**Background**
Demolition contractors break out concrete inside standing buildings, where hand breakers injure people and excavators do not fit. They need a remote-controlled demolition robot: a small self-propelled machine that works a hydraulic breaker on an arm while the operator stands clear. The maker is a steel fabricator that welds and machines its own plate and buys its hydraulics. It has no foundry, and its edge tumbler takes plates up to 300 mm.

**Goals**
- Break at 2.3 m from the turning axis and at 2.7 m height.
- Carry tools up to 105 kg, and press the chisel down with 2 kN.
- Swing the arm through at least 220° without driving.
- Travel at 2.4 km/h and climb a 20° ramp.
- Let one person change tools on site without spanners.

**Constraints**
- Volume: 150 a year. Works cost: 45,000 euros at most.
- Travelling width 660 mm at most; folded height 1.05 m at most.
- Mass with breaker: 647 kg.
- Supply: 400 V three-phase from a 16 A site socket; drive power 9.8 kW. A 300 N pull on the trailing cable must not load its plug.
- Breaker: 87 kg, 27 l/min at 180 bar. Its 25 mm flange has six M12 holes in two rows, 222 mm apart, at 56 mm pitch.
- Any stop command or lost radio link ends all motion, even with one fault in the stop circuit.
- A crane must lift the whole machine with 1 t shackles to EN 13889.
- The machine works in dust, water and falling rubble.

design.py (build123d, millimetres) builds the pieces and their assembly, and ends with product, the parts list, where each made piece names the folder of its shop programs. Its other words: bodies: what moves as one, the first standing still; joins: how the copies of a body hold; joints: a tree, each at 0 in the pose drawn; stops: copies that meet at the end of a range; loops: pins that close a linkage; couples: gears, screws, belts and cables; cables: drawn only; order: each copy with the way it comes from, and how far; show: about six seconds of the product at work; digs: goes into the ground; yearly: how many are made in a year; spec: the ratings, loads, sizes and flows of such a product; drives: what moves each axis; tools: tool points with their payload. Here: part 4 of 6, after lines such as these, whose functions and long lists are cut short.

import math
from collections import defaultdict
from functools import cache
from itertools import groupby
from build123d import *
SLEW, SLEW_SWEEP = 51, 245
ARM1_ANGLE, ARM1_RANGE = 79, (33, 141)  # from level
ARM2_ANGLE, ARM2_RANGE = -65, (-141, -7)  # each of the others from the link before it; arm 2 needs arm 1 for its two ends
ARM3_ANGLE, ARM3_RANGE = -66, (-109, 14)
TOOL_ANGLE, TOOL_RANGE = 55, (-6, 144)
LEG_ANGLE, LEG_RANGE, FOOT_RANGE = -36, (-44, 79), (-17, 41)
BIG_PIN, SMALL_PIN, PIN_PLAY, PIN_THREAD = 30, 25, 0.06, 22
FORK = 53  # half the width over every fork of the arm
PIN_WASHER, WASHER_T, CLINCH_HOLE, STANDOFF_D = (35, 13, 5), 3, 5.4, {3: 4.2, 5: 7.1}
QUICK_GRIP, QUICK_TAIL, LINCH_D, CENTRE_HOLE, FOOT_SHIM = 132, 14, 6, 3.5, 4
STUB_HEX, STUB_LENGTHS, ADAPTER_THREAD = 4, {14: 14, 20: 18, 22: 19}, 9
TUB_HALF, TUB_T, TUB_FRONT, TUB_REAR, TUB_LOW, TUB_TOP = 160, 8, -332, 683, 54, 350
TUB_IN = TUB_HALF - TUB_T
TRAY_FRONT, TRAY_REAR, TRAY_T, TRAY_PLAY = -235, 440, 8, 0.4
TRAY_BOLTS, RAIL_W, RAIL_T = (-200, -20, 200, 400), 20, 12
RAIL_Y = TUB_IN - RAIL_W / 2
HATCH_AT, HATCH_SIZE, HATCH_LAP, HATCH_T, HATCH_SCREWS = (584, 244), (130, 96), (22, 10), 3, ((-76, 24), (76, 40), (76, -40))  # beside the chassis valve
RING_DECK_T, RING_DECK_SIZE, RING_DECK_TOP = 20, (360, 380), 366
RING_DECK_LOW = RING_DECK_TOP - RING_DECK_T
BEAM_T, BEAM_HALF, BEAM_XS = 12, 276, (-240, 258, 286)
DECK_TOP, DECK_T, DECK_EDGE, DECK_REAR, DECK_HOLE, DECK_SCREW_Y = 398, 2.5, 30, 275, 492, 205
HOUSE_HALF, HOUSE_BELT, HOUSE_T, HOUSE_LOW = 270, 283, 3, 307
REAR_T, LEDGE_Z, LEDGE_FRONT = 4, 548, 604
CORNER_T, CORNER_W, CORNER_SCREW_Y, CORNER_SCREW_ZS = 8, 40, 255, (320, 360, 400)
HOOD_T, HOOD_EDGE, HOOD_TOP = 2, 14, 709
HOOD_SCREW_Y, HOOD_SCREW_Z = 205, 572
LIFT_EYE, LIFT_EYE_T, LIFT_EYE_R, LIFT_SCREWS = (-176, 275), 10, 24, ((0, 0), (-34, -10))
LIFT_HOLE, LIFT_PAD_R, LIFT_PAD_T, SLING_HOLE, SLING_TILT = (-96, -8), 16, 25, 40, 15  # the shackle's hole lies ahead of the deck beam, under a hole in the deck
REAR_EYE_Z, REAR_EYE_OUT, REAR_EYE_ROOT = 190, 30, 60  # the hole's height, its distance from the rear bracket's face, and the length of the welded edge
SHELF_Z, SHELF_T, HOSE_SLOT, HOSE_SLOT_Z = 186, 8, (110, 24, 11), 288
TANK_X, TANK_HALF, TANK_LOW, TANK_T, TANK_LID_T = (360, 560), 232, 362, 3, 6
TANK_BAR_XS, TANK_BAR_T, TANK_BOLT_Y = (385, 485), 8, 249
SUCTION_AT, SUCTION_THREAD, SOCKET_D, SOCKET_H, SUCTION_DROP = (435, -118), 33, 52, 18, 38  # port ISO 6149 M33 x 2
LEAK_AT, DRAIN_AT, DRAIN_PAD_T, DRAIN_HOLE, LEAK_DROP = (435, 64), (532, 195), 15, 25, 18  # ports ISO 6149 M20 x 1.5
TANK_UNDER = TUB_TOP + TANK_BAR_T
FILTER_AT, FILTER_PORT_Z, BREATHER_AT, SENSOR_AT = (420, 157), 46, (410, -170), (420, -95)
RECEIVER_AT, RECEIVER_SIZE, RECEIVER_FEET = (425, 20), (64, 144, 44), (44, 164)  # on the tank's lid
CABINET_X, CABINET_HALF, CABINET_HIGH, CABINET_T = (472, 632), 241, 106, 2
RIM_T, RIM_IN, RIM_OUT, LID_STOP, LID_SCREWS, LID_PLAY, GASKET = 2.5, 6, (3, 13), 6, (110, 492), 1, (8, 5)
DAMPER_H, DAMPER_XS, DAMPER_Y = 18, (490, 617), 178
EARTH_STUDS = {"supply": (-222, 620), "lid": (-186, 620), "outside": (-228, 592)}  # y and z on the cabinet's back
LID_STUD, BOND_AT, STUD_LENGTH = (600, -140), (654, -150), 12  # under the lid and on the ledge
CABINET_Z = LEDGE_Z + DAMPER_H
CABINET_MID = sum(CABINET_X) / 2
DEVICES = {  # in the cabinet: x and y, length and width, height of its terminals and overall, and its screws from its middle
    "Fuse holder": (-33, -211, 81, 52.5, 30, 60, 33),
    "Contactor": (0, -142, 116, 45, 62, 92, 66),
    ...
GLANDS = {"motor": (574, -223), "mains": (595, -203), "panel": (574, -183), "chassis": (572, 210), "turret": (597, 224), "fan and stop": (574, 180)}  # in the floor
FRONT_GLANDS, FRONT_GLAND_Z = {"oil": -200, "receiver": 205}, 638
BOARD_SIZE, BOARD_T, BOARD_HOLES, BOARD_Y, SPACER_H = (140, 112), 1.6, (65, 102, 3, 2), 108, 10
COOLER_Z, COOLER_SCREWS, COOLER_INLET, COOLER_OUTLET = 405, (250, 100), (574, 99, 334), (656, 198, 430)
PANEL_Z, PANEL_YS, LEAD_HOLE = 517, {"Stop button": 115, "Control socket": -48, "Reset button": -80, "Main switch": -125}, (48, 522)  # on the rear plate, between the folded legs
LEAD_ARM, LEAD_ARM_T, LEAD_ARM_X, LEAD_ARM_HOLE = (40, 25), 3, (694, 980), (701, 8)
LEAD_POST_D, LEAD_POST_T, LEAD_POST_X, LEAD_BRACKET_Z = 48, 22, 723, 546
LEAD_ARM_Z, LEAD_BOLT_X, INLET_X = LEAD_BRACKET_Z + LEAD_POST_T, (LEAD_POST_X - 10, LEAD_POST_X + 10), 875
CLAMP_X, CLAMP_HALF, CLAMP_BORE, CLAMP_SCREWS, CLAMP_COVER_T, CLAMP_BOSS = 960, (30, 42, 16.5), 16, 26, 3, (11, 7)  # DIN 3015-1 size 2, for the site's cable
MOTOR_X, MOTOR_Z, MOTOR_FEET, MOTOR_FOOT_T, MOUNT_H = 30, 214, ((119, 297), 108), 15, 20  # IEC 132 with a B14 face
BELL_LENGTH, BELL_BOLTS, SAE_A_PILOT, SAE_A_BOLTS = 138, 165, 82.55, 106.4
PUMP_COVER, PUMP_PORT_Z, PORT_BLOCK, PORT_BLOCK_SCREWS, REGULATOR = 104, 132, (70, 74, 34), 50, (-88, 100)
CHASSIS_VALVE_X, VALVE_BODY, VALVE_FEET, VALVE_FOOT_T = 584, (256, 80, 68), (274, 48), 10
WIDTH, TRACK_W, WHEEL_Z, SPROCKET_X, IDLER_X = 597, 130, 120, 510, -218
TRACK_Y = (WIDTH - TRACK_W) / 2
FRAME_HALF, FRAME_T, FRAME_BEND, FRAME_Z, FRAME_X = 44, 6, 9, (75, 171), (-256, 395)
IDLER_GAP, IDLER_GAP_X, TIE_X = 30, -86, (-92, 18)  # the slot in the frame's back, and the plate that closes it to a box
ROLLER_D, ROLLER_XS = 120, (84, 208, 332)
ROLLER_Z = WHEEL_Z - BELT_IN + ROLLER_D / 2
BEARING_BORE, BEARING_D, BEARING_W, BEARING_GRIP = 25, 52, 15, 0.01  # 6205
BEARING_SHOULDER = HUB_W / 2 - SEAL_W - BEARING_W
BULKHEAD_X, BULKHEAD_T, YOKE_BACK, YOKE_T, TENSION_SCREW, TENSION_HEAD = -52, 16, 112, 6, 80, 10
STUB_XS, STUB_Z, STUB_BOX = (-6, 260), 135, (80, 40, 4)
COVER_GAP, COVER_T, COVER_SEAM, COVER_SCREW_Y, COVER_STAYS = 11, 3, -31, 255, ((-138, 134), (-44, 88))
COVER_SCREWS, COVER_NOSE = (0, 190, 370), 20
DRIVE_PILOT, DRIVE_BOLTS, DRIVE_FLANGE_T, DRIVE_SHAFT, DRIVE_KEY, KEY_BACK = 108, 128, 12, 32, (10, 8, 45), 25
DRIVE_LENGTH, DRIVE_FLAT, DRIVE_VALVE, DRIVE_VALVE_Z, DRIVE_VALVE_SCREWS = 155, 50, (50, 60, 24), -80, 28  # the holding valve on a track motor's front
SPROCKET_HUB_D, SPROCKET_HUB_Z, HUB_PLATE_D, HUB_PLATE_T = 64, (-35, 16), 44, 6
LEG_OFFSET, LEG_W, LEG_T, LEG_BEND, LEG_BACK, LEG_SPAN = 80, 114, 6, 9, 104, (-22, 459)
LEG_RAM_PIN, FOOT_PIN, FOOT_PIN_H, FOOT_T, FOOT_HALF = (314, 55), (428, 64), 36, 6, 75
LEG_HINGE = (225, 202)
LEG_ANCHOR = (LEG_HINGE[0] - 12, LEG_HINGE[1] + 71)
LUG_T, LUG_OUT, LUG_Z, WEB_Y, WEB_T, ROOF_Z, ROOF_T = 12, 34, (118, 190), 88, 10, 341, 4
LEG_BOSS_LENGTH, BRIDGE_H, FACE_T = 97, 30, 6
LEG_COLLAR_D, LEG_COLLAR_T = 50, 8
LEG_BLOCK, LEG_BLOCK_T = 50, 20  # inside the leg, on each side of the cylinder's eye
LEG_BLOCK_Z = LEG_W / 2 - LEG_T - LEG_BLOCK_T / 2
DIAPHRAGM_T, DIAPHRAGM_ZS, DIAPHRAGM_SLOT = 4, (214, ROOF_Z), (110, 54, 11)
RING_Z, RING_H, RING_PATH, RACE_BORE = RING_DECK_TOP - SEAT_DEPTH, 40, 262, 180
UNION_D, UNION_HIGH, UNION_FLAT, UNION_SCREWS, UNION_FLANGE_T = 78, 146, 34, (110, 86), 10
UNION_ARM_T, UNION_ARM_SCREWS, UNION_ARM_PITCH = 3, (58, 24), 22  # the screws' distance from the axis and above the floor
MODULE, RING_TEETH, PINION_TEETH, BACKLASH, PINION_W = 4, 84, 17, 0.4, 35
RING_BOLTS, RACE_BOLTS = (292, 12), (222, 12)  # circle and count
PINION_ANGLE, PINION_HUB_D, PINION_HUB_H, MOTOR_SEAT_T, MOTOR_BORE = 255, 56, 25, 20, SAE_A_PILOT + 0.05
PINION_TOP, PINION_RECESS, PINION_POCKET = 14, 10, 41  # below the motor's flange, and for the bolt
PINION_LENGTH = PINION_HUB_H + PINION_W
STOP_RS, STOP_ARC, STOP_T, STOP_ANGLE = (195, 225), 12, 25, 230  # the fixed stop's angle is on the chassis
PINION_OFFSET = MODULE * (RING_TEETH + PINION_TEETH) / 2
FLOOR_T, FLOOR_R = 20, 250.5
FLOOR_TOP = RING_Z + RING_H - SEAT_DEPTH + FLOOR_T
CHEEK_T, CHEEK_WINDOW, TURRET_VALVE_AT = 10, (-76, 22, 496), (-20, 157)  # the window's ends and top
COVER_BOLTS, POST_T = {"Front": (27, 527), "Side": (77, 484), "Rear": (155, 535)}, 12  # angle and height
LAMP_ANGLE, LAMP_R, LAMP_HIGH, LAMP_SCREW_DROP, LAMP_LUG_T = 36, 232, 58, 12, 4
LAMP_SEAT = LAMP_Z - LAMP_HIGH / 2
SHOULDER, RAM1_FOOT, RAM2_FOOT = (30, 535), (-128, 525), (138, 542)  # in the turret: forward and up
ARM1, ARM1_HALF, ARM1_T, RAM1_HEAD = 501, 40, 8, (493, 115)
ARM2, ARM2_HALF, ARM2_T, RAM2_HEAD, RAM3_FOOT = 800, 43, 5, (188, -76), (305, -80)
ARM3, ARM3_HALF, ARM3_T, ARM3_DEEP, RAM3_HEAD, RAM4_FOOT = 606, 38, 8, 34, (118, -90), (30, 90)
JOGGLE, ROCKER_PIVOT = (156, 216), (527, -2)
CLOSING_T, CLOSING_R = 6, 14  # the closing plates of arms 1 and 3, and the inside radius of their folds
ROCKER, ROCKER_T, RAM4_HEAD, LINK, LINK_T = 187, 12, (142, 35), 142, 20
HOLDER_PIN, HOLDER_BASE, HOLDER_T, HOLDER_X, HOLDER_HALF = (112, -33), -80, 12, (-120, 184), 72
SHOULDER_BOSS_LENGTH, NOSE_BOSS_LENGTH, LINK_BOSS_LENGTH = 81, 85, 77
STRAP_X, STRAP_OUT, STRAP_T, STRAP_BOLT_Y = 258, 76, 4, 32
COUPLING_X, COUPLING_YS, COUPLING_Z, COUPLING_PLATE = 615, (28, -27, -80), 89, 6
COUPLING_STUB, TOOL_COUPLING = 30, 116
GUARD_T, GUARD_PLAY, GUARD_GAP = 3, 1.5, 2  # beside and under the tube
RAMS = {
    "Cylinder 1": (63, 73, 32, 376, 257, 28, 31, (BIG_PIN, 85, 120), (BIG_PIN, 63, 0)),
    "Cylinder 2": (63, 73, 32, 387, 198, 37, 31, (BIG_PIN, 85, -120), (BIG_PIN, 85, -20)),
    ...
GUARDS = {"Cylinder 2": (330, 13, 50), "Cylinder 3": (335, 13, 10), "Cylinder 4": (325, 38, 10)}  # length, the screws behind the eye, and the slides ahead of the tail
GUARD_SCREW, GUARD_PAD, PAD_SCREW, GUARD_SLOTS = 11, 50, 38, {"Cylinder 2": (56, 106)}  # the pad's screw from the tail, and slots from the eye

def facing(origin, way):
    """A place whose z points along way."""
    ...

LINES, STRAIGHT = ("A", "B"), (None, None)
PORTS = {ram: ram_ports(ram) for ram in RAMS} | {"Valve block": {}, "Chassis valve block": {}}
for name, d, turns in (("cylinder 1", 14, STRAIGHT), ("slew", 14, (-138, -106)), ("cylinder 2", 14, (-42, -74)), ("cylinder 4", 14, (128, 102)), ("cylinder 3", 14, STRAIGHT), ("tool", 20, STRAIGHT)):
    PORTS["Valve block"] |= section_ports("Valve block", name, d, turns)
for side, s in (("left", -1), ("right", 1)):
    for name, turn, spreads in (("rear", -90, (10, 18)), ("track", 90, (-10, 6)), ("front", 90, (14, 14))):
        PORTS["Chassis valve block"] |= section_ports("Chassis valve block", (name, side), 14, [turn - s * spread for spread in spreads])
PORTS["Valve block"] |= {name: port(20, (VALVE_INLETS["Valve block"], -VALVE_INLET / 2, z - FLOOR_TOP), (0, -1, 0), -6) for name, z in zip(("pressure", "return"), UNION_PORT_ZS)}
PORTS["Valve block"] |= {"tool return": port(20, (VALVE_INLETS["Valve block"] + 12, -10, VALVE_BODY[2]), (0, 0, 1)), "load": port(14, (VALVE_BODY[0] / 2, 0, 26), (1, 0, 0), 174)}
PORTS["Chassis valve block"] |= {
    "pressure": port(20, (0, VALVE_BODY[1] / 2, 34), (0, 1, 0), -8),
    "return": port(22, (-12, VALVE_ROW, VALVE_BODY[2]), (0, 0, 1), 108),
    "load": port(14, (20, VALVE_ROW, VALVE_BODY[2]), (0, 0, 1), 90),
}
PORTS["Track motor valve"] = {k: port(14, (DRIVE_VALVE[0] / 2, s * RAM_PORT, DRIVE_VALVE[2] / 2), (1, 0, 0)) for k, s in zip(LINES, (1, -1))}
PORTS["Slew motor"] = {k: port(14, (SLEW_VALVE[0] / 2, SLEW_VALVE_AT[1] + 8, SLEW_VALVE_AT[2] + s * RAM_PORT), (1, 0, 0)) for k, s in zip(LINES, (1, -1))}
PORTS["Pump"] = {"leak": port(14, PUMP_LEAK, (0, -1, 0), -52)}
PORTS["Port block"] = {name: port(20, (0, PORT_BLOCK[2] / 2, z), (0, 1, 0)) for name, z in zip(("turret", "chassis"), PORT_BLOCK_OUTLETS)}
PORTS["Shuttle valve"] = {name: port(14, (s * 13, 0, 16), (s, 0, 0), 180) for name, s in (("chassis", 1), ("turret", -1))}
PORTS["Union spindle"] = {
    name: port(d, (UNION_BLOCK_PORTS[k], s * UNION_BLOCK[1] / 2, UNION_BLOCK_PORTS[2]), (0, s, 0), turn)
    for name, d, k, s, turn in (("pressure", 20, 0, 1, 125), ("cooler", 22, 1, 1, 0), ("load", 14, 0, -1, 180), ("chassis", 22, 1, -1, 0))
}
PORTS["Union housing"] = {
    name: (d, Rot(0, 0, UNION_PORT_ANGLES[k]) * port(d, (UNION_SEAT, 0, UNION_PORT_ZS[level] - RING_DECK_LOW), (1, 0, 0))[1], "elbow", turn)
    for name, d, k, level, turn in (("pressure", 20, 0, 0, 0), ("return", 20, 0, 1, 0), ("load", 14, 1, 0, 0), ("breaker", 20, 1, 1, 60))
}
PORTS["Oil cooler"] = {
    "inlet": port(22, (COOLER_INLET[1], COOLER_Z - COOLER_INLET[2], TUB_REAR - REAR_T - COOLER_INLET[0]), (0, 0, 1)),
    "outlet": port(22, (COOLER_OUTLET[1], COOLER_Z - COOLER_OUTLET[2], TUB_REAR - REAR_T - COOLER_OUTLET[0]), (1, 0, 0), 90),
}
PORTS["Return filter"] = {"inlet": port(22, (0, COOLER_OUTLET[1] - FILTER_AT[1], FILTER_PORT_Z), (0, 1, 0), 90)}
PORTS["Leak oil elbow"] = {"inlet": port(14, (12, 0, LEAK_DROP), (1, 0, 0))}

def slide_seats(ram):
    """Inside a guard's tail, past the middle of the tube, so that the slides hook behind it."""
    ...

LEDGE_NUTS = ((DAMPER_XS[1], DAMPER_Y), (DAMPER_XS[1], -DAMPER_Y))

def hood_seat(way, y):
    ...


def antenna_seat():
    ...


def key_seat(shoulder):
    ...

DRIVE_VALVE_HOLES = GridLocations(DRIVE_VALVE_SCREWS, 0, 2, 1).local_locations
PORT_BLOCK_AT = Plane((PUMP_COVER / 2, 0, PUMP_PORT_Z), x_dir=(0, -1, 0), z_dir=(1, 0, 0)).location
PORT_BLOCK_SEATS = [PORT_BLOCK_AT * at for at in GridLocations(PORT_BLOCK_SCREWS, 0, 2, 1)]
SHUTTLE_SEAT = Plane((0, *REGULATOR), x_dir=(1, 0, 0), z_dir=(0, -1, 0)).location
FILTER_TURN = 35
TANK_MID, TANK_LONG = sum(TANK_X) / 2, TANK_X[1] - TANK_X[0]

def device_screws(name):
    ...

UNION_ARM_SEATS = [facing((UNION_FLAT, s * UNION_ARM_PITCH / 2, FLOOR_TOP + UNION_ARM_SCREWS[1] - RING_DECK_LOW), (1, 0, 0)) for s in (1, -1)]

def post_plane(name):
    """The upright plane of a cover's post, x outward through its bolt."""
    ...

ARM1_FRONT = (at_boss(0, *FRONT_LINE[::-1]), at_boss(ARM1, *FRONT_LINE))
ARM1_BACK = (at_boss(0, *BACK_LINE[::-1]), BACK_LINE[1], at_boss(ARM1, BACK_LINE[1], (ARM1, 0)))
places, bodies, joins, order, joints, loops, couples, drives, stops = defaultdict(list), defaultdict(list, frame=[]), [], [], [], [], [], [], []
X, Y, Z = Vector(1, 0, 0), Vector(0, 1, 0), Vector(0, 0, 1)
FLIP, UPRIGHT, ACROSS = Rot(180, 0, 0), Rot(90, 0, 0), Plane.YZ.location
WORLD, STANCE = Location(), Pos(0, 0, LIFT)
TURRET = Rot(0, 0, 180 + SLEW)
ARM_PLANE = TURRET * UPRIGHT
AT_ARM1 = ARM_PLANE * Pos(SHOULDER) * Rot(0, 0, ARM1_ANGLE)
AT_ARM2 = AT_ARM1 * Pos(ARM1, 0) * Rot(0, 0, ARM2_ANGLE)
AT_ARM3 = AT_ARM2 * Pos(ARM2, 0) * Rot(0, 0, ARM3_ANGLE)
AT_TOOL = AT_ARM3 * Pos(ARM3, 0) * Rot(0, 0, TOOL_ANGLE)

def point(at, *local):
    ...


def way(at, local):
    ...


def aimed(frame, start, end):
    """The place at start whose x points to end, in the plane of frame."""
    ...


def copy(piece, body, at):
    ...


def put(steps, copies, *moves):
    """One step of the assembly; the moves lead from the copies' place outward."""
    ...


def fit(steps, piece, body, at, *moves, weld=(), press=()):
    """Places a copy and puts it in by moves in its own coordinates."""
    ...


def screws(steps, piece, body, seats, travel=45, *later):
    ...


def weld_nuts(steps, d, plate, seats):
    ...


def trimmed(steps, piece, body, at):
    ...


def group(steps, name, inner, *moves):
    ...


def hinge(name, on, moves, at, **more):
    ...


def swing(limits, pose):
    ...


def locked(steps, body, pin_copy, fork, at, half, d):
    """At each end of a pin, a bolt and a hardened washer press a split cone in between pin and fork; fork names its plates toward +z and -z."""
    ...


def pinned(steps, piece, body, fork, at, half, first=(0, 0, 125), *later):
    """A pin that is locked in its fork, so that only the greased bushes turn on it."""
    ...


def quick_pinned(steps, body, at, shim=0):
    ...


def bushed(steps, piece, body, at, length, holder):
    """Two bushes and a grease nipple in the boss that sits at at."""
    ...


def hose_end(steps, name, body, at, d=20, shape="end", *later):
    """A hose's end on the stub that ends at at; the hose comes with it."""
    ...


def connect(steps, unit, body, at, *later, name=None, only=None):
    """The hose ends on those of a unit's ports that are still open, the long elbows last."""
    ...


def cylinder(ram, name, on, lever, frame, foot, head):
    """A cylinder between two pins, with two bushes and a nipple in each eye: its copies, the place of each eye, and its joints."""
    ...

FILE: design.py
def guarded(steps, ram, body, head):
    inner, under = [], -RAMS[ram][1] / 2 - GUARD_GAP
    channel_copy = fit(inner, f"{ram} guard", body, head)
    joins.append([fit(inner, "Guard pad", body, head * Pos(-GUARDS[ram][0], under), Y * 90), channel_copy, "glue"])
    fit(inner, "Button screw M4x4", body, head * facing((PAD_SCREW - GUARDS[ram][0], under - GUARD_T, 0), -Y), Z * 15)
    group(steps, f"{ram} guard", inner, way(head, Y * -90))
    screws(steps, "Button screw M8x12", body, [head * facing((-GUARDS[ram][1], under - GUARD_T, s * GUARD_SCREW), -Y) for s in (1, -1)], 25)
    for at in slide_seats(ram):
        put(steps, copy("Guard slide", body, head * at), way(head, X * (-GUARDS[ram][2] - 12)), way(head * at, Z * -60))
        fit(steps, "Button screw M5x8", body, head * at * FLIP * Pos(0, 0, GUARD_T), Z * 15)


def earthed(steps, at):
    """A toothed washer, a lug and a nut on a welded stud, round which the steel is left bare."""
    for piece, z in (("Toothed washer", 0), ("Cable lug", 0.7), ("Nut M6", 1.5)):
        fit(steps, piece, "frame", at * Pos(0, 0, z), Z * 15)


def drive(joint, by, rated, peak, speed):
    drives.append({"joint": joint, "by": by, "rated": rated, "peak": peak, "speed": speed, "brake": True})  # a holding valve on each cylinder, a spring-applied brake in each oil motor


# ---- the chassis weldment
SIDES = {"left": 1, "right": -1}  # along -y

def chassis_side(steps, s):
    plate = fit(steps, "Chassis side", "frame", UPRIGHT * Pos(0, 0, s * (TUB_HALF - TUB_T / 2)))
    inside = lambda at: UPRIGHT * Pos(*at, s * TUB_IN) * Rot(90 + 90 * s, 0, 0)
    weld_nuts(steps, 10, plate, [inside((SPROCKET_X, WHEEL_Z)) * p for p in PolarLocations(DRIVE_BOLTS / 2, 4, 45)])
    fit(steps, "Eye pad", "frame", UPRIGHT * Pos(*LIFT_EYE, s * (TUB_HALF + LIFT_PAD_T / 2)), Z * (s * 20), weld=[plate])
    fit(steps, "Tray rail", "frame", Pos(0, -s * RAIL_Y, TUB_LOW + TRAY_T + RAIL_T / 2), Y * (s * 30), weld=[plate])
    return plate


tub = [chassis_side(order, 1)]
ends = [fit(order, piece, "frame", UPRIGHT, Z * -100, weld=tub) for piece in ("Chassis nose", "Chassis tail")]
shelf = fit(order, "Valve shelf", "frame", Pos(CHASSIS_VALVE_X, 0, SHELF_Z), Y * 320, weld=tub)
inner = []
tub.append(chassis_side(inner, -1))
group(order, "right side", inner, Y * 100)
joins += [[tub[1], other, "weld"] for other in (*ends, shelf)]
deck = fit(order, "Ring deck", "frame", Pos(0, 0, RING_DECK_TOP), Z * 100, weld=tub)
fixed_stop = fit(order, "Slew stop", "frame", Pos(0, 0, RING_DECK_TOP) * Rot(0, 0, STOP_ANGLE), Z * 40, weld=[deck])
beams = [fit(order, "Deck beam", "frame", Pos(x, 0, 0) * ACROSS, Y * 120, weld=tub) for x in BEAM_XS]
for x in TANK_BAR_XS:
    fit(order, "Tank bar", "frame", Pos(x, 0, TUB_TOP), Z * 100, weld=tub)
TRACKS = {side: UPRIGHT * Pos(0, 0, s * TRACK_Y) for side, s in SIDES.items()}
for (side, s), plate in zip(SIDES.items(), tub):
    stubs = [fit(order, "Track stub", "frame", UPRIGHT * Pos(x, STUB_Z, s * TUB_HALF) * Rot(90 - 90 * s, 0, 0), Z * 160, weld=[plate]) for x in STUB_XS]
    inner = []
    frame = fit(inner, "Track frame", "frame", TRACKS[side])
    bulkhead = fit(inner, "Bulkhead", "frame", TRACKS[side] * Plane((BULKHEAD_X, WHEEL_Z, 0), x_dir=-Z, z_dir=X).location, Y * -120, weld=[frame])
    fit(inner, "Frame tie", "frame", Pos(TIE_X[0], -s * TRACK_Y, FRAME_Z[0]), Z * -40, weld=[frame, bulkhead])
    weld_nuts(inner, 12, frame, [TRACKS[side] * Pos(x, ROLLER_Z, -s * FRAME_HALF) * Rot(90 + 90 * s, 0, 0) for x in ROLLER_XS])
    group(order, f"{side} track frame", inner, Y * (-s * 150))
    joins += [[frame, tube, "weld"] for tube in stubs]
    fit(order, "Valance", "frame", UPRIGHT * Pos(0, 0, s * (BEAM_HALF + HOUSE_T / 2)), Z * (s * 60), weld=beams[:2])
rear = fit(order, "Housing rear", "frame", WORLD, X * 120, weld=[*tub, ends[1]])
weld_nuts(order, 6, rear, [Pos(*at, LEDGE_Z - REAR_T) * FLIP for at in LEDGE_NUTS])
BOND = Plane((*BOND_AT, LEDGE_Z), x_dir=-Y, z_dir=Z).location
fit(order, "Earth stud", "frame", BOND, Z * 15, weld=[rear])
front = fit(order, "Housing front", "frame", WORLD, Z * 200, weld=beams[2:])
for side, s in SIDES.items():
    inner = []
    wall = fit(inner, f"Housing side {side}", "frame", WORLD)
    fit(inner, "Housing corner", "frame", Pos(TUB_REAR - REAR_T - CORNER_T / 2, 0) * Rot(0, 0, 90 + 90 * s) * ACROSS, X * -40, weld=[wall])
    group(order, f"{side} housing side", inner, Y * (-s * 80))
    joins.append([wall, front, "weld"])
    screws(order, "Hex bolt M8x12", "frame", [facing((TUB_REAR, -s * CORNER_SCREW_Y, z), X) for z in CORNER_SCREW_ZS], 20)
    fit(order, "Rear hood post", "frame", UPRIGHT * Pos(0, 0, s * HOOD_SCREW_Y), Y * 60, weld=[rear])
bracket = fit(order, "Lead bracket", "frame", Pos(TUB_REAR, 0, LEAD_BRACKET_Z), X * 60, weld=[rear])
weld_nuts(order, 8, bracket, [Pos(x, 0, LEAD_BRACKET_Z - 4) * FLIP for x in LEAD_BOLT_X])
BRACKETS = {"front": Pos(TUB_FRONT - LEG_OFFSET, 0, 0) * Rot(0, 0, 180) * ACROSS, "rear": Pos(TUB_REAR + LEG_OFFSET, 0, 0) * ACROSS}
HINGES = {(end, side): at * Rot(0, 90 - 90 * s, 0) for end, at in BRACKETS.items() for side, s in zip(SIDES, (1, -1) if end == "front" else (-1, 1))}
leg_bosses, leg_lugs, LEG_BOSS_AT = {}, {}, Pos(LEG_HINGE) * Rot(0, 0, -140)
for (end, at), plate in zip(BRACKETS.items(), ends):
    inner = []
    webs = [fit(inner, "Outrigger web", "frame", at * Pos(WEB_Y, 0) * Rot(0, -90, 0))]
    leg_lugs[end] = lugs = [fit(inner, "Outrigger lug", "frame", at * Pos(0, 0, s * (LUG_OUT - LUG_T / 2)), Y * -200, weld=webs) for s in (1, -1)]
    webs.append(fit(inner, "Outrigger web", "frame", at * Pos(-WEB_Y, 0) * Rot(0, -90, 0), Y * 200, weld=lugs))
    for side in SIDES:
        leg_bosses[end, side] = fit(inner, "Leg boss", "frame", HINGES[end, side] * LEG_BOSS_AT, Z * 120, weld=lugs)
    low, high = (fit(inner, "Outrigger diaphragm", "frame", at * Pos(0, z) * Rot(-90, 0, 0), Y * -150, weld=webs) for z in DIAPHRAGM_ZS)
    face_plate = fit(inner, "Outrigger face", "frame", at * Pos(0, 0, LEG_W / 2), Z * 60, weld=webs)
    roof = fit(inner, "Outrigger roof", "frame", at, Y * 60, weld=webs)
    if end == "rear":
        fit(inner, "Lashing bridge", "frame", at * Pos(0, ROOF_Z + ROOF_T + BRIDGE_H), Y * 60, weld=[roof])
        # A crane takes the machine by these two eyes and the front two, on four plumb slings from a spreader frame, with the legs up and the arm folded straight ahead
        for s in (1, -1):  # fillet welds of 5 all round
            fit(inner, "Rear lifting eye", "frame", at * Pos(s * WEB_Y, REAR_EYE_Z, LEG_W / 2 + FACE_T) * Rot(0, -90, 0), X * 40, weld=[face_plate])
    group(order, f"{end} bracket", inner, way(at, Z * 150))
    joins += [[piece, plate, "weld"] for piece in (*webs, low)] + [[high, plate if end == "front" else rear, "weld"]]
for at in BRACKETS.values():
    trimmed(order, "Slot trim", "frame", at * Pos(0, HOSE_SLOT_Z, -LEG_OFFSET - TUB_T / 2))
    trimmed(order, "Diaphragm trim", "frame", at * Pos(0, DIAPHRAGM_ZS[0] - DIAPHRAGM_T / 2) * Rot(-90, 0, 0))

# ---- outriggers
LEG_RAMS = {}
for (end, side), at in HINGES.items():
    name, leg = f"{end} {side} outrigger", at * Pos(LEG_HINGE) * Rot(0, 0, LEG_ANGLE)
    bushed(order, "Link bush", "frame", at * LEG_BOSS_AT, LEG_BOSS_LENGTH, leg_bosses[end, side])
    hinge(name, "frame", name, leg, range=swing(LEG_RANGE, LEG_ANGLE))
    ram, foot, head = cylinder("Leg cylinder", f"{name} cylinder", name, "frame", at, point(leg, *LEG_RAM_PIN), point(at, *LEG_ANCHOR))
    LEG_RAMS[end, side] = foot
    put(order, f"@{name} cylinder", way(foot, X * -150))
    away = round(Vector(way(at.inverse(), way(BRACKETS[end], Z))).Z)
    pinned(order, "Anchor pin", "frame", leg_lugs[end][::away], at * Pos(LEG_ANCHOR), LUG_OUT, Z * (away * 100))
    inner, collars = [], []
    shell = fit(inner, "Leg", name, leg)
    for s, face in ((1, leg), (-1, leg * FLIP)):
        fit(inner, "Leg block", name, leg * Pos(*LEG_RAM_PIN, s * LEG_BLOCK_Z), Y * -100, weld=[shell])
        collars.append(fit(inner, "Leg collar", name, face * Pos(0, 0, LEG_W / 2), Z * 20, weld=[shell]))
    group(order, name, inner, way(leg, Y * 220))
    pinned(order, "Leg pin", name, collars, leg, LEG_W / 2 + LEG_COLLAR_T, Z * (away * 140))
    fit(order, "Leg cylinder pin", name, leg * Pos(LEG_RAM_PIN), Z * (away * 140))
    fit(order, "Cap screw M6x50", name, leg * Pos(LEG_RAM_PIN) * facing((0, -LEG_BLOCK / 2, LEG_BLOCK_Z), -Y), Z * 55)
    shoe = leg * Pos(FOOT_PIN) * Rot(0, 0, -LEG_ANGLE)
    fit(order, "Foot", f"{name} foot", shoe, Y * -100)
    quick_pinned(order, f"{name} foot", shoe * Rot(90 - 90 * Vector(way(shoe, Z)).X, 0, 0), FOOT_SHIM)
    hinge(f"{name} foot", name, f"{name} foot", shoe, range=FOOT_RANGE, holds_by="load", after={name: 20})  # swings free, and the floor levels it
    drive(name, ram, 1500, 2500, 30)  # 35 kN pushing down; the lever is shorter only where the leg is folded


# ---- the chassis valve and its hatches
def valve_screws(body, at, *moves):
    screws(order, "Cap screw M8x20", body, [at * p * Pos(0, 0, VALVE_FOOT_T) for p in GridLocations(*VALVE_FEET, 2, 2)], *moves)


CHASSIS_VALVE = Pos(CHASSIS_VALVE_X, 0, SHELF_Z) * Rot(0, 0, 90)
put(order, copy("Chassis valve block", "frame", CHASSIS_VALVE), Z * 220, X * -70, Z * 250)
valve_screws("frame", CHASSIS_VALVE, 220, X * -70, Z * 250)
connect(order, "Chassis valve block", "frame", CHASSIS_VALVE, X * -150, Z * -350, only=("pressure", "return"))
connect(order, "Chassis valve block", "frame", CHASSIS_VALVE, Z * 110, X * -120, Z * 250)
for s in (1, -1):
    hatch = UPRIGHT * Pos(*HATCH_AT, s * (TUB_HALF + HATCH_T / 2))
    fit(order, "Valve hatch", "frame", hatch, Z * (s * 30), Y * -30, Z * (s * 140))
    screws(order, "Button screw M6x10", "frame", [hatch * Pos(*at, s * HATCH_T / 2) * Rot(90 - 90 * s, 0, 0) for at in HATCH_SCREWS], 20)


# ---- tracks
def wheel_set(piece, name, at):
    """A wheel on two ball bearings and its axle, filled with grease between two seals, whose sleeves grip the axle; built aside."""
    inner = []
    rim = fit(inner, piece, name, at)
    axle = fit(inner, "Axle", "frame", at, Z * 80)
    for end in (at, at * FLIP):
        seat_at = end * Pos(0, 0, BEARING_SHOULDER)
        rings = put(inner, [copy("Bearing inner ring", "frame", seat_at), copy("Bearing outer ring", name, seat_at)], way(end, Z * 40))
        joins.extend([[rings[0], axle, "press"], [rings[1], rim, "press"]])
        fit(inner, "Shaft seal", name, seat_at * Pos(0, 0, BEARING_W), Z * 25, press=[rim])
        fit(inner, f"{piece} spacer", "frame", seat_at * Pos(0, 0, BEARING_W), Z * 20, press=[axle])
    hinge(name, "frame", name, at)
    return rim, inner


for side, s in SIDES.items():
    mid, out = TRACKS[side], Rot(90 - 90 * s, 0, 0)
    at, body = mid * Pos(SPROCKET_X, WHEEL_Z) * out, f"{side} sprocket"
    flange = at * Pos(0, 0, TUB_HALF - TRACK_Y)
    motor = put(order, [copy("Track motor", "frame", flange), copy("Track motor shaft", body, at)], way(at, Z * 280))
    screws(order, "Cap screw M10x30", "frame", [flange * p * Pos(0, 0, DRIVE_FLANGE_T) for p in PolarLocations(DRIVE_BOLTS / 2, 4, 45)])
    valve = Plane((SPROCKET_X - DRIVE_FLAT, -s * (TUB_HALF + DRIVE_VALVE_Z), WHEEL_Z), x_dir=Z, z_dir=-X).location
    fit(order, "Track motor valve", "frame", valve, Z * 60)
    screws(order, "Cap screw M8x30", "frame", [valve * p * Pos(0, 0, DRIVE_VALVE[2] - 8) for p in DRIVE_VALVE_HOLES])
    connect(order, "Track motor valve", "frame", valve, name=f"{side} track")
    fit(order, "Key 10x8x45", body, at * key_seat(SPROCKET_HUB_Z[0]), X * 20)
    inner = []
    hub = fit(inner, "Sprocket hub", body, at)
    sprocket = fit(inner, "Sprocket", body, at, Z * 60, weld=[hub])
    group(order, body, inner, way(at, Z * 100))
    fit(order, "Hub plate", body, at * Pos(0, 0, SPROCKET_HUB_Z[1]), Z * 30)
    fit(order, "Lock washer", body, at * Pos(0, 0, SPROCKET_HUB_Z[1] + HUB_PLATE_T), Z * 30)
    fit(order, "Hex bolt M12x25", body, at * Pos(0, 0, SPROCKET_HUB_Z[1] + HUB_PLATE_T + 2), Z * 30)
    hinge(f"{side} track", "frame", body, mid * Pos(SPROCKET_X, WHEEL_Z))
    drive(f"{side} track", motor, 340, 390, 442)  # 160 cm3 a turn at 18 MPa; half of the oil gives 2.7 km/h
    inner = []  # the screw's head pushes the yoke; head and lock nut are worked through the window
    fit(inner, "Hex bolt M16x80", "frame", mid * facing((IDLER_X + YOKE_BACK + TENSION_HEAD, WHEEL_Z, 0), -X))
    fit(inner, "Thin nut M16", "frame", mid * facing((BULKHEAD_X, WHEEL_Z, 0), -X), Z * -TENSION_SCREW)
    group(order, f"{side} tension screw", inner, X * -TENSION_SCREW, Z * -140)
    at = mid * Pos(IDLER_X, WHEEL_Z)
    idler, inner = wheel_set("Idler", f"{side} idler", at)
    yoke = []
    bar = fit(yoke, "Yoke bar", "frame", at * Plane((YOKE_BACK, 0, 0), x_dir=Z, z_dir=X).location)
    for k in (1, -1):
        fit(yoke, "Yoke arm", "frame", at * Pos(0, 0, k * (FRAME_HALF - FRAME_T - 0.5 - YOKE_T / 2)), X * -40, weld=[bar])
    group(inner, f"{side} yoke", yoke, X * 140)
    group(order, f"{side} idler", inner, X * -40, Z * -200)
    fit(order, "Slot nut", "frame", at * out * FLIP * Pos(0, 0, FRAME_HALF), Z * 8, way((at * out * FLIP).inverse(), Z * -100))
    fit(order, "Washer M12", "frame", at * out * Pos(0, 0, FRAME_HALF), Z * 20)
    fit(order, "Hex bolt M12x100", "frame", at * out * Pos(0, 0, FRAME_HALF + 2.5), Z * 110)
    for k, x in enumerate(ROLLER_XS, 1):
        at = mid * Pos(x, ROLLER_Z)
        roller, inner = wheel_set("Roller", f"{side} roller {k}", at)
        group(order, f"{side} roller {k}", inner, Z * -160)
        fit(order, "Hex bolt M12x100", "frame", at * out * Pos(0, 0, FRAME_HALF), Z * 110)
    fit(order, f"Track cover {side}", "frame", mid, Z * (s * 80))
    screws(order, "Button screw M5x10", "frame", [mid * facing((x, FRAME_Z[1] + COVER_T, s * (COVER_SCREW_Y - TRACK_Y)), Y) for x in COVER_SCREWS], 20)
    eye = UPRIGHT * Pos(*LIFT_EYE, s * (TUB_HALF + LIFT_PAD_T + LIFT_EYE_T / 2))
    fit(order, "Lifting eye", "frame", eye, Z * (s * 140))
    screws(order, "Cap screw M12x35", "frame", [eye * Pos(at) * out * Pos(0, 0, LIFT_EYE_T / 2) for at in LIFT_SCREWS], 140)
    belt = copy("Rubber track", "frame", mid * Pos(IDLER_X, WHEEL_Z))
    order.append({"put": [belt], "in_place": "wound"})  # slipped over the wheels with the idler backed off; then it is tensioned, and the idler's bolt is tightened
    couples.append({"follows": f"{side} idler", "drive": f"{side} track", "between": [idler, sprocket], "belt": belt})
    stays = [mid * Pos(at) * out * Pos(0, 0, FRAME_HALF) for at in COVER_STAYS]
    inner = []
    cover = fit(inner, f"Idler cover {side}", "frame", mid)
    for stay in stays:
        fit(inner, "Cover spacer", "frame", stay, Z * -60, weld=[cover])
    group(order, f"{side} idler cover", inner, Y * (-s * 80))
    screws(order, "Button screw M6x20", "frame", [stay * Pos(0, 0, COVER_GAP + COVER_T) for stay in stays], 30)


# ---- rotary union, cooler, power unit, tank and cabinet
UNION = Pos(0, 0, RING_DECK_LOW)
put(order, [copy("Union spindle", "frame", UNION), copy("Union housing", "turret", TURRET * UNION)], Z * -460)
screws(order, "Cap screw M8x25", "frame", [UNION * at * Pos(0, 0, -UNION_FLANGE_T) * FLIP for at in GridLocations(*UNION_SCREWS, 2, 2)], 300)
connect(order, "Union spindle", "frame", UNION)
COOLER = Plane((TUB_REAR - REAR_T, 0, COOLER_Z), x_dir=Y, z_dir=-X).location
inner = []
fit(inner, "Oil cooler", "frame", COOLER)
connect(inner, "Oil cooler", "frame", COOLER, only=["outlet"])
group(order, "cooler", inner, X * -12, Z * 45, X * -68, Z * 260)
screws(order, "Hex bolt M8x16", "frame", [COOLER * Pos(0, 0, -REAR_T) * at * FLIP for at in GridLocations(*COOLER_SCREWS, 2, 2)], 150)
connect(order, "Oil cooler", "frame", COOLER, X * -200, Z * -400)
MOTOR, TRAY = Pos(MOTOR_X, 0, MOTOR_Z), Pos(0, 0, TUB_LOW)
PUMP = MOTOR * Plane((-BELL_LENGTH, 0, 0), x_dir=Y, z_dir=-X).location
inner, mounts = [], [TRAY * Pos(x, s * MOTOR_FEET[1], TRAY_T) for x in MOTOR_FEET[0] for s in (1, -1)]
fit(inner, "Belly tray", "frame", TRAY)
screws(inner, "Motor mount", "frame", mounts)
put(inner, [copy("Electric motor", "frame", MOTOR), copy("Motor shaft", "motor shaft", MOTOR)], Z * 200)
screws(inner, "Foot washer", "frame", [at * Pos(0, 0, MOUNT_H + MOTOR_FOOT_T) for at in mounts], 10)
screws(inner, "Hex bolt M8x30", "frame", [at * Pos(0, 0, MOUNT_H + MOTOR_FOOT_T + 4) for at in mounts], 31)
coupling = fit(inner, "Jaw coupling", "motor shaft", MOTOR, X * -100, press=["Motor shaft-1"])  # both hubs are keyed, and held by their set screws
fit(inner, "Bell housing", "frame", MOTOR, X * -160)
screws(inner, "Hex bolt M10x30", "frame", [MOTOR * facing((-12, 0, 0), -X) * p for p in PolarLocations(BELL_BOLTS / 2, 4, 45)], 35)
pump = put(inner, [copy("Pump", "frame", PUMP), copy("Pump shaft", "motor shaft", PUMP)], X * -100)
joins.append([pump[1], coupling, "press"])
screws(inner, "Cap screw M10x30", "frame", [PUMP * Pos(s * SAE_A_BOLTS / 2, 0, 12) for s in (1, -1)], 31)
fit(inner, "Port block", "frame", PUMP * PORT_BLOCK_AT, Z * 40)
screws(inner, "Cap screw M8x80", "frame", [PUMP * at * Pos(0, 0, PORT_BLOCK[1] - 8) for at in PORT_BLOCK_SEATS], 85)
fit(inner, "Shuttle valve", "frame", PUMP * SHUTTLE_SEAT, Z * 20)
for unit, at in (("Port block", PORT_BLOCK_AT), ("Shuttle valve", SHUTTLE_SEAT), ("Pump", WORLD)):
    connect(inner, unit, "frame", PUMP * at)
group(order, "power unit", inner, Z * -350)
hinge("motor", "frame", "motor shaft", MOTOR * facing((0, 0, 0), X))
drives.append({"joint": "motor", "by": ["Electric motor-1", "Motor shaft-1"], "rated": 64, "peak": 160, "speed": 8700})  # 9.8 kW at 1450 a minute
screws(order, "Hex bolt M8x20", "frame", [TRAY * Pos(x, s * RAIL_Y) * FLIP for x in TRAY_BOLTS for s in (1, -1)], 30)
PANEL = {name: facing((TUB_REAR, y, PANEL_Z), X) for name, y in PANEL_YS.items()} | {"Cable gland": facing((TUB_REAR, *LEAD_HOLE), X)}
for piece, nut in (("Stop button", "Ring nut"), ("Reset button", "Ring nut"), ("Control socket", "Gland nut"), ("Cable gland", "Gland nut")):
    fit(order, piece, "frame", PANEL[piece], Z * 70)
    fit(order, nut, "frame", PANEL[piece] * Pos(0, 0, -REAR_T) * FLIP, Z * 200)
SWITCH = Plane((TUB_REAR, PANEL_YS["Main switch"], PANEL_Z), x_dir=Y, z_dir=X).location
fit(order, "Main switch", "frame", SWITCH * Pos(0, 0, -REAR_T), Z * -120)
fit(order, "Switch handle", "frame", SWITCH, Z * 40)
earthed(order, BOND)
inner, tank = [], Pos(TANK_MID, 0, TANK_LOW)
floor = fit(inner, "Tank floor", "frame", tank)
walls = [fit(inner, "Tank wall", "frame", tank, Z * 200, weld=[floor])]
walls.append(fit(inner, "Tank wall", "frame", tank * Rot(0, 0, 180), Z * 200, weld=[floor, *walls]))
lid = fit(inner, "Tank lid", "frame", Pos(TANK_MID, 0, LEDGE_Z), Z * 60, weld=walls)
suction, leak, drain = (Plane((*at, TANK_UNDER), x_dir=-X, z_dir=-Z).location for at in (SUCTION_AT, LEAK_AT, DRAIN_AT))
fit(inner, "Tank socket", "frame", suction, Z * 40, weld=[floor])
for at in (leak, drain):
    fit(inner, "Drain pad", "frame", at, Z * 40, weld=[floor])
for s in (1, -1):
    fit(inner, "Front hood post", "frame", Rot(0, 0, 180) * UPRIGHT * Pos(0, 0, s * HOOD_SCREW_Y), Y * 60, weld=[lid])
# Its ports are turned before welding, and their faces and cones are masked for painting; the tank is flushed through the filter's opening, and tested for leaks
fit(inner, "Suction elbow", "frame", suction * Pos(0, 0, SOCKET_H), Z * 100)
LEAK_ELBOW = leak * Pos(0, 0, DRAIN_PAD_T) * Rot(0, 0, 14)
fit(inner, "Leak oil elbow", "frame", LEAK_ELBOW, Z * 100)
fit(inner, "Drain plug", "frame", drain * Pos(0, 0, DRAIN_PAD_T), Z * 30)
fit(inner, "Return filter", "frame", Pos(*FILTER_AT, LEDGE_Z), Z * 160)
screws(inner, "Cap screw M6x16", "frame", [Pos(*FILTER_AT, LEDGE_Z + 8) * p for p in PolarLocations(48, 2, FILTER_TURN)], 70)
connect(inner, "Return filter", "frame", Pos(*FILTER_AT, LEDGE_Z))
fit(inner, "Breather", "frame", Pos(*BREATHER_AT, LEDGE_Z), Z * 40)
fit(inner, "Oil sensor", "frame", Pos(*SENSOR_AT, LEDGE_Z), Z * 160)
group(order, "tank", inner, Z * 300)
screws(order, "Cap screw M8x12", "frame", [Pos(x, s * TANK_BOLT_Y, TANK_LOW) for x in TANK_BAR_XS for s in (1, -1)], 230)
connect(order, "Leak oil elbow", "frame", LEAK_ELBOW, X * -170, Z * 300)
dampers = [Pos(x, s * DAMPER_Y, LEDGE_Z) for x in DAMPER_XS for s in (1, -1)]
RECEIVER = Pos(*RECEIVER_AT, CABINET_Z)
receiver_feet = [RECEIVER * at for at in GridLocations(*RECEIVER_FEET, 2, 2)]
screws(order, "Cabinet damper", "frame", dampers + [at * Pos(0, 0, -DAMPER_H) for at in receiver_feet])
fit(order, "Radio receiver", "frame", RECEIVER, Z * 100)
screws(order, "Cap screw M6x10", "frame", [at * Pos(0, 0, CABINET_T) for at in receiver_feet], 70)
CABINET = Pos(CABINET_MID, 0, CABINET_Z + CABINET_T)
inner = []
box = fit(inner, "Cabinet", "frame", CABINET * Pos(0, 0, -CABINET_T))
STUDS = {name: Plane((CABINET_X[1] - CABINET_T * (name != "outside"), *at), x_dir=Y if name == "outside" else Z, z_dir=X if name == "outside" else -X).location for name, at in EARTH_STUDS.items()}
for at in STUDS.values():
    fit(inner, "Earth stud", "frame", at, Z * 15, weld=[box])
walls = [box] + [fit(inner, "Cabinet end", "frame", CABINET * Pos(0, s * (CABINET_HALF - CABINET_T / 2), -CABINET_T) * UPRIGHT, Y * 120, weld=[box]) for s in (1, -1)]
RIM, frame = CABINET * Pos(0, 0, CABINET_HIGH - CABINET_T), []
rim = fit(frame, "Cabinet rim", "frame", RIM)
for at in GridLocations(*LID_SCREWS, 2, 2):
    fit(frame, "Lid stop", "frame", RIM * at, Z * -20, press=[rim])
group(inner, "cabinet rim", frame, Z * 40)
joins += [[rim, wall, "weld"] for wall in walls]
for at in (at * Pos(0, 0, -CABINET_T) for name in DEVICES for at in device_screws(name)):
    fit(inner, "Clinch nut M4", "frame", CABINET * at * FLIP, Z * 20, press=[box])
standoffs = [CABINET * Pos(0, BOARD_Y) * p for p in GridLocations(*BOARD_HOLES)]
for at in standoffs:
    fit(inner, "Standoff", "frame", at * Pos(0, 0, -CABINET_T), Z * -20, press=[box])
for x, y in GLANDS.values():
    fit(inner, "Cable gland", "frame", Pos(x, y, CABINET_Z + CABINET_T), Z * 32, Y * math.copysign(12, -y), Z * 100)
screws(inner, "Gland nut", "frame", [Pos(*at, CABINET_Z) * FLIP for at in GLANDS.values()], 20)
for y, piece, nut in zip(FRONT_GLANDS.values(), ("Small gland", "Cable gland"), ("Small gland nut", "Gland nut")):
    at = facing((CABINET_X[0], y, FRONT_GLAND_Z), -X)
    fit(inner, piece, "frame", at, Z * 20)
    fit(inner, nut, "frame", at * Pos(0, 0, -CABINET_T) * FLIP, Z * 20)
for at in STUDS.values():
    earthed(inner, at)
group(order, "cabinet", inner, Z * 150)
screws(order, "Cap screw M6x10", "frame", [at * Pos(0, 0, DAMPER_H + CABINET_T) for at in dampers], 130)
for device, (x, y, *_) in sorted(DEVICES.items(), key=lambda row: not row[1][0]):
    fit(order, device, "frame", CABINET * Pos(x, y), *((Z * 24, Vector(10, math.copysign(10, -y), 0)) if x else ()), Z * 130)  # those in the corners go under the rim
    screws(order, "Cap screw M4x8", "frame", [CABINET * at * Pos(0, 0, 3) for at in device_screws(device)], 130)
BOARD = CABINET * Pos(0, BOARD_Y, SPACER_H)
fit(order, "Driver board", "frame", BOARD, Z * 130)
screws(order, "Cap screw M3x6", "frame", [at * Pos(0, 0, SPACER_H + BOARD_T) for at in standoffs], 130)
inner = []
LID = RIM * Pos(0, 0, LID_STOP)
lid = fit(inner, "Cabinet lid", "frame", LID * Pos(0, 0, CABINET_T))
STUDS["under the lid"] = Plane((*LID_STUD, CABINET_Z + CABINET_HIGH + LID_STOP), x_dir=Y, z_dir=-Z).location
fit(inner, "Earth stud", "frame", STUDS["under the lid"], Z * 30, weld=[lid])
earthed(inner, STUDS["under the lid"])
joins.append([fit(inner, "Lid gasket", "frame", LID, Z * -40), lid, "glue"])
group(order, "cabinet lid", inner, Z * 60)
screws(order, "Button screw M5x8", "frame", [LID * at * Pos(0, 0, CABINET_T) for at in GridLocations(*LID_SCREWS, 2, 2)], 30)
fit(order, "Lead post", "frame", Pos(LEAD_POST_X, 0, LEAD_BRACKET_Z), Z * 40)
inner, clamp_screws = [], GridLocations(0, CLAMP_SCREWS, 1, 2).local_locations
arm = fit(inner, "Lead arm", "frame", Pos(LEAD_ARM_X[0], 0, LEAD_ARM_Z + LEAD_ARM[1] / 2))
fit(inner, "Clamp base", "frame", Pos(CLAMP_X, 0, LEAD_ARM_Z - CLAMP_COVER_T) * FLIP, Z * 20, weld=[arm])
group(order, "lead arm", inner, X * 100)
screws(order, "Cap screw M8x40", "frame", [Pos(x, 0, LEAD_ARM_Z + LEAD_ARM_T) for x in LEAD_BOLT_X], 70)
CLAMP = Pos(CLAMP_X, 0, LEAD_ARM_Z - CLAMP_COVER_T - CLAMP_HALF[2])
for at in (CLAMP, CLAMP * FLIP):
    put(order, copy("Clamp half", "frame", at), Z * -40)
fit(order, "Clamp cover", "frame", CLAMP * FLIP * Pos(0, 0, CLAMP_HALF[2]), Z * 20)
screws(order, "Cap screw M6x35", "frame", [CLAMP * FLIP * Pos(0, 0, CLAMP_HALF[2] + CLAMP_COVER_T) * at for at in clamp_screws], 50)
INLET = Pos(INLET_X, 0, LEAD_ARM_Z)
fit(order, "Mains inlet", "frame", INLET, Z * -40)
screws(order, "Cap screw M8x20", "frame", [INLET * Pos(0, 0, LEAD_ARM_T)], 70)
inner, ANTENNA = [], antenna_seat()
fit(inner, "Hood", "frame", WORLD)
fit(inner, "Antenna", "frame", ANTENNA, Z * 30)
fit(inner, "Thin nut M16", "frame", ANTENNA * Pos(0, 0, -HOOD_T) * FLIP, Z * 200)
group(order, "hood", inner, Z * 220)
for end in (1, -1):
    screws(order, "Button screw M8x12", "frame", [hood_seat(end, s * HOOD_SCREW_Y).location for s in (1, -1)], 25)

# ---- slew ring and turret
ring = put(order, [copy("Slew ring", "frame", Pos(0, 0, RING_Z)), copy("Slew race", "turret", TURRET * Pos(0, 0, RING_Z))], Z * 150)
screws(order, "Cap screw M12x40", "frame", [p * Pos(0, 0, RING_Z + RING_H - 17) for p in PolarLocations(RING_BOLTS[0] / 2, RING_BOLTS[1], 15)], 70)
FLOOR, inner = TURRET * Pos(0, 0, FLOOR_TOP), []
floor = fit(inner, "Turret floor", "turret", FLOOR)
turret_fork = [fit(inner, "Turret cheek", "turret", ARM_PLANE * Pos(0, 0, s * (FORK - CHEEK_T / 2)), Y * 100, weld=[floor]) for s in (1, -1)]
for end in (1, -1):
    at = FLOOR * Pos(0, 0, -FLOOR_T - STOP_T) * Rot(0, 0, STOP_ANGLE - 180 - end * (SLEW_SWEEP / 2 + STOP_ARC))
    stops.append({"joint": "slew", "at": end * SLEW_SWEEP / 2 - SLEW, "between": [fit(inner, "Slew stop", "turret", at, Z * -40, weld=[floor]), fixed_stop]})
MOTOR_SEAT = FLOOR * Rot(0, 0, PINION_ANGLE) * Pos(PINION_OFFSET, 0) * Rot(0, 0, -90)
fit(inner, "Slew motor seat", "turret", MOTOR_SEAT, Z * 40, weld=[floor])
HANDS = {"left": lambda plane: plane.location, "right": lambda plane: Plane(*(Vector(v.X, -v.Y, v.Z) for v in (plane.origin, plane.x_dir, plane.z_dir))).location}
POSTS = {(name, side): TURRET * hand(post_plane(name)) * Rot(180 * (side == "right"), 0, 0) for name in COVER_BOLTS for side, hand in HANDS.items()}
for (name, side), at in POSTS.items():
    fit(inner, f"{name} post", "turret", at, Y * 100, weld=[floor])
LAMPS = {side: TURRET * Rot(0, 0, s * LAMP_ANGLE) * Pos(LAMP_R, 0, LAMP_SEAT) for side, s in SIDES.items()}
for side, s in SIDES.items():
    fit(inner, "Lamp post", "turret", LAMPS[side] * UPRIGHT, Y * 100, weld=[floor])
    fit(inner, f"Turret skirt {side}", "turret", TURRET, Y * (s * 250), weld=[floor])
SLEW_MOTOR = MOTOR_SEAT * Pos(0, 0, MOTOR_SEAT_T) * FLIP
mesh = 180 + SLEW + PINION_ANGLE  # the pinion has rolled this far round the ring, from a gap that faced the first tooth
PINION = Pos(SLEW_MOTOR.position) * Rot(0, 0, 180 + 180 / PINION_TEETH + mesh * (1 + RING_TEETH / PINION_TEETH)) * FLIP
group(order, "turret", inner, Z * 350)
screws(order, "Cap screw M12x40", "turret", [FLOOR * p for p in PolarLocations(RACE_BOLTS[0] / 2, RACE_BOLTS[1], 15)], 200)
fit(order, "Union arm", "turret", FLOOR, Z * 200)
screws(order, "Cap screw M6x10", "turret", [TURRET * UNION * at * Pos(0, 0, UNION_ARM_T) for at in UNION_ARM_SEATS], 30)
screws(order, "Cap screw M6x16", "turret", [FLOOR * Pos(UNION_ARM_SCREWS[0], s * UNION_ARM_PITCH / 2, UNION_ARM_T) for s in (1, -1)], 200)
for d, at, *_ in PORTS["Union housing"].values():
    fit(order, f"Port adapter M{d}", "turret", TURRET * UNION * at, Z * 60)
for key, lift in (("load", 0), ("pressure", 22), ("return", 0)):
    connect(order, "Union housing", "turret", TURRET * UNION, way(TURRET, Vector(0, -40, lift)), Z * 300, only=[key])
inner, recess = [], PINION * Pos(0, 0, PINION_TOP + PINION_LENGTH - PINION_RECESS)
slew_motor = put(inner, [copy("Slew motor", "turret", SLEW_MOTOR), copy("Slew motor shaft", "slew pinion", PINION)])
fit(inner, "Key 10x8x45", "slew pinion", PINION * key_seat(PINION_TOP), X * 20)
pinion = fit(inner, "Slew pinion", "slew pinion", PINION * Pos(0, 0, PINION_TOP), Z * 70)
fit(inner, "Pinion washer", "slew pinion", recess, Z * 30)
fit(inner, "Hex bolt M8x16", "slew pinion", recess * Pos(0, 0, WASHER_T), Z * 40)
group(order, "slew drive", inner, Z * 250)
screws(order, "Cap screw M12x30", "turret", [SLEW_MOTOR * FLIP * Pos(s * SAE_A_BOLTS / 2, 0, 14) for s in (1, -1)], 220)
connect(order, "Slew motor", "turret", SLEW_MOTOR)
for side, s in SIDES.items():
    fit(order, f"Deck cover {side}", "frame", WORLD, Y * (-s * 320))
screws(order, "Button screw M8x12", "frame", [Pos(x, s * DECK_SCREW_Y, DECK_TOP) for x in BEAM_XS[:2] for s in (1, -1)])
hinge("slew", "frame", "turret", FLOOR, range=swing((-SLEW_SWEEP / 2, SLEW_SWEEP / 2), SLEW))
hinge("slew pinion", "turret", "slew pinion", Pos(SLEW_MOTOR.position))
couples.append({"follows": "slew pinion", "drive": "slew", "ratio": RING_TEETH / PINION_TEETH, "between": [pinion, ring[0]]})
drive("slew", slew_motor, 1500, 1850, 38)  # 160 cm3 a turn, through 84 : 17

# ---- arm 1, with cylinders 1 and 2
inner = []
plates = [fit(inner, "Arm 1 side right", "arm 1", AT_ARM1 * Pos(0, 0, ARM1_HALF - ARM1_T / 2))]
webs = [fit(inner, piece, "arm 1", aimed(AT_ARM1, point(AT_ARM1, *a), point(AT_ARM1, *b)), Z * -80, weld=plates) for piece, (a, b, *_) in (("Arm 1 front", ARM1_FRONT), ("Arm 1 back", ARM1_BACK))]
plates.append(fit(inner, "Arm 1 side left", "arm 1", AT_ARM1 * Pos(0, 0, ARM1_T / 2 - ARM1_HALF), Z * -80, weld=webs))
seats = [AT_ARM1 * Rot(0, 0, 135), AT_ARM1 * Pos(ARM1, 0) * Rot(0, 0, -60)]
bosses = [fit(inner, "Arm boss", "arm 1", at, Z * 100, weld=plates + webs) for at in seats]  # the closing plates have fillet welds of 6 all round; the straps' holes vent the box until they are tapped
for at in (AT_ARM1 * Pos(STRAP_X, 0) * Rot(0, turn, 0) for turn in (0, 180)):
    fit(inner, "Strap spacer", "arm 1", at * Pos(0, STRAP_BOLT_Y, ARM1_HALF), Z * 40)
    fit(inner, "Hose strap", "arm 1", at, Z * 50)
    fit(inner, "Hex bolt M8x45", "arm 1", at * Pos(0, STRAP_BOLT_Y, STRAP_OUT + STRAP_T / 2), Z * 50)
for at, holder in zip(seats, bosses):
    bushed(inner, "Arm bush", "arm 1", at, SHOULDER_BOSS_LENGTH, holder)
hinge("arm 1", "turret", "arm 1", AT_ARM1, range=swing(ARM1_RANGE, ARM1_ANGLE))
hinge("arm 2", "arm 1", "arm 2", AT_ARM2, range=swing(ARM2_RANGE, ARM2_ANGLE))
hinge("arm 3", "arm 2", "arm 3", AT_ARM3, range=swing(ARM3_RANGE, ARM3_ANGLE))
hinge("tool", "arm 3", "tool", AT_TOOL, range=swing(TOOL_RANGE, TOOL_ANGLE))
group(order, "arm 1", inner, Z * 300)
pinned(order, "Arm pin", "turret", turret_fork, AT_ARM1, FORK, Z * -112, way(AT_ARM1.inverse(), Z * 200))
ram1, RAM1, head1 = cylinder("Cylinder 1", "cylinder 1", "turret", "arm 1", AT_ARM1 * FLIP, point(ARM_PLANE, *RAM1_FOOT), point(AT_ARM1, *RAM1_HEAD))
put(order, "@cylinder 1", way(RAM1, Y * -80), Z * 300)
pinned(order, "Arm pin", "turret", turret_fork[::-1], RAM1, FORK, Z * 112, way(RAM1.inverse(), Z * 200))
pinned(order, "Short arm pin", "arm 1", plates[::-1], head1, ARM1_HALF)
connect(order, "Union housing", "turret", TURRET * UNION, way(TURRET, X * 140), Z * 300)
drive("arm 1", ram1, 3500, 6500, 25)  # 42 kN on the ring side, at the shortest and the longest lever
ram2, RAM2, head2 = cylinder("Cylinder 2", "cylinder 2", "turret", "arm 2", AT_ARM1, point(ARM_PLANE, *RAM2_FOOT), point(AT_ARM2, *RAM2_HEAD))
put(order, "@cylinder 2", Z * 300)
pinned(order, "Arm pin", "turret", turret_fork, RAM2, FORK, Z * -112, way(RAM2.inverse(), Z * 200))
drive("cylinder 2", ram2, 41000, 56000, 90)  # drives arm 2 from the turret, so that it stays nearly level while arm 1 swings
inner, TURRET_VALVE = [], FLOOR * Pos(TURRET_VALVE_AT)
fit(inner, "Valve block", "turret", TURRET_VALVE)
connect(inner, "Valve block", "turret", TURRET_VALVE)
group(order, "turret valve", inner, Z * 35, way(TURRET, Y * 8), Z * 110, way(TURRET, Y * 30), Z * 200)
valve_screws("turret", TURRET_VALVE, 300)
connect(order, "Cylinder 2", "cylinder 2 tube", RAM2, way(TURRET, X * 150), name="cylinder 2", only=LINES[::-1])

# ---- arm 2, with cylinder 3 and the tool couplings
inner, arm2_fork = [], []
plates = [fit(inner, "Arm 2 side right", "arm 2", AT_ARM2 * Pos(0, 0, ARM2_HALF - ARM2_T / 2))]
webs = [fit(inner, "Arm 2 top", "arm 2", AT_ARM2, Z * -90, weld=plates)]
webs.append(fit(inner, "Arm 2 bottom", "arm 2", AT_ARM2, Z * -90, weld=plates + webs))
plates.append(fit(inner, "Arm 2 side left", "arm 2", AT_ARM2 * Pos(0, 0, ARM2_T / 2 - ARM2_HALF), Z * -80, weld=webs))
NOSE = AT_ARM2 * Pos(ARM2, 0) * Rot(0, 0, -90)
nose = fit(inner, "Nose boss", "arm 2", NOSE, Z * 100, weld=plates + webs)
for plate, s, side in zip(plates, (1, -1), ("right", "left")):
    arm2_fork.append(fit(inner, "Arm 2 cheek", "arm 2", AT_ARM2 * Pos(0, 0, s * (FORK - CHEEK_T / 2)), Z * (s * 40), weld=[plate]))
    fit(inner, f"Coupling bracket {side}", "arm 2", AT_ARM2 * Pos(COUPLING_X, 0), Z * (s * 40), weld=[plate])
bushed(inner, "Arm bush", "arm 2", NOSE, NOSE_BOSS_LENGTH, nose)
group(order, "arm 2", inner, way(AT_ARM2, Y * 200))
pinned(order, "Arm pin", "arm 2", arm2_fork, AT_ARM2, FORK)
pinned(order, "Arm pin", "arm 2", arm2_fork, head2, FORK)
guarded(order, "Cylinder 2", "cylinder 2 rod", head2)
ram3, RAM3, head3 = cylinder("Cylinder 3", "cylinder 3", "arm 2", "arm 3", AT_ARM2, point(AT_ARM2, *RAM3_FOOT), point(AT_ARM3, *RAM3_HEAD))
drive("arm 3", ram3, 2200, 5100, 40)  # 35 kN lifting, at the shortest and the longest lever

# ---- arm 3, the tool linkage and the breaker
inner = []
plates = [fit(inner, "Arm 3 side right", "arm 3", AT_ARM3)]
webs = [fit(inner, "Arm 3 top", "arm 3", AT_ARM3 * Pos(0, ARM3_DEEP - CLOSING_T / 2) * UPRIGHT, Z * -60, weld=plates)]
webs.append(fit(inner, "Arm 3 bottom", "arm 3", AT_ARM3, Y * -80, weld=plates + webs))
plates.append(fit(inner, "Arm 3 side left", "arm 3", AT_ARM3, Z * -80, weld=webs))
seats = [AT_ARM3 * Pos(ROCKER_PIVOT), AT_ARM3 * Pos(ARM3, 0) * Rot(0, 0, -90)]
bosses = [fit(inner, "Link boss", "arm 3", at, Z * 100, weld=plates) for at in seats]
for at, holder in zip(seats, bosses):
    bushed(inner, "Link bush", "arm 3", at, LINK_BOSS_LENGTH, holder)
group(order, "arm 3", inner, way(AT_ARM2, X * 300))
pinned(order, "Arm pin", "arm 3", plates, AT_ARM3, FORK)
put(order, "@cylinder 3", way(RAM3, Vector(-20, -45, 0)), way(RAM3, Y * -120))
pinned(order, "Arm pin", "arm 2", arm2_fork, RAM3, FORK)
pinned(order, "Arm pin", "arm 3", plates, head3, FORK)
guarded(order, "Cylinder 3", "cylinder 3 rod", head3)
pivot, holder_pin = point(AT_ARM3, *ROCKER_PIVOT), point(AT_TOOL, *HOLDER_PIN)
diagonal = math.dist(pivot, holder_pin)
AT_ROCKER = aimed(AT_ARM3, pivot, holder_pin) * Rot(0, 0, math.degrees(math.acos((ROCKER**2 + diagonal**2 - LINK**2) / (2 * ROCKER * diagonal))))
AT_LINK = aimed(AT_ARM3, point(AT_ROCKER, ROCKER, 0), holder_pin)
hinge("rocker", "arm 3", "rocker", AT_ROCKER)
hinge("link", "rocker", "link", AT_LINK)
loops.append({"between": ["link", "tool"], "at": point(STANCE, *holder_pin), "axis": way(AT_LINK, Z)})
ram4, RAM4, head4 = cylinder("Cylinder 4", "cylinder 4", "arm 3", "rocker", AT_ARM3 * FLIP, point(AT_ARM3, *RAM4_FOOT), point(AT_ROCKER, *RAM4_HEAD))
drive("tool", ram4, 700, 1400, 55)  # 14 kN on the ring side, at the shortest and the longest lever
put(order, "@cylinder 4", way(RAM4, Y * -150))
pinned(order, "Arm pin", "arm 3", plates[::-1], RAM4, FORK)
for piece, row, s in (("Tool", 0, -1), ("Small", 1, -1), ("Return", 2, -1), ("Tool", 0, 1)):
    at = AT_ARM2 * facing((COUPLING_X, COUPLING_YS[row], s * COUPLING_Z), X)
    put(order, copy(f"{piece} coupling", "arm 2", at * Pos(0, 0, COUPLING_PLATE / 2)), way(at, Z * (COUPLING_STUB + 2)), way(AT_ARM2, Z * (s * 60)))
    fit(order, "Thin nut M20x1.5", "arm 2", at * FLIP * Pos(0, 0, COUPLING_PLATE / 2), Z * 30)
    hose_end(order, ("coupling", piece, s), "arm 2", at * FLIP * Pos(0, 0, COUPLING_STUB - COUPLING_PLATE / 2))
    if piece == "Tool":
        hose_end(order, ("coupling", "plug", s), "arm 2", at * Pos(0, 0, COUPLING_PLATE / 2 + TOOL_COUPLING + STUB_LENGTHS[20]))
rocker_pin = fit(order, "Linkage pin", "rocker", AT_ROCKER, Z * 125)
rockers = [fit(order, "Rocker", "rocker", AT_ROCKER * Pos(0, 0, s * (FORK - ROCKER_T / 2)), Z * (s * 60)) for s in (1, -1)]
locked(order, "rocker", rocker_pin, rockers, AT_ROCKER, FORK, SMALL_PIN)
pinned(order, "Linkage pin", "rocker", rockers[::-1], head4, FORK)
inner = []
web = fit(inner, "Link web", "link", AT_LINK)
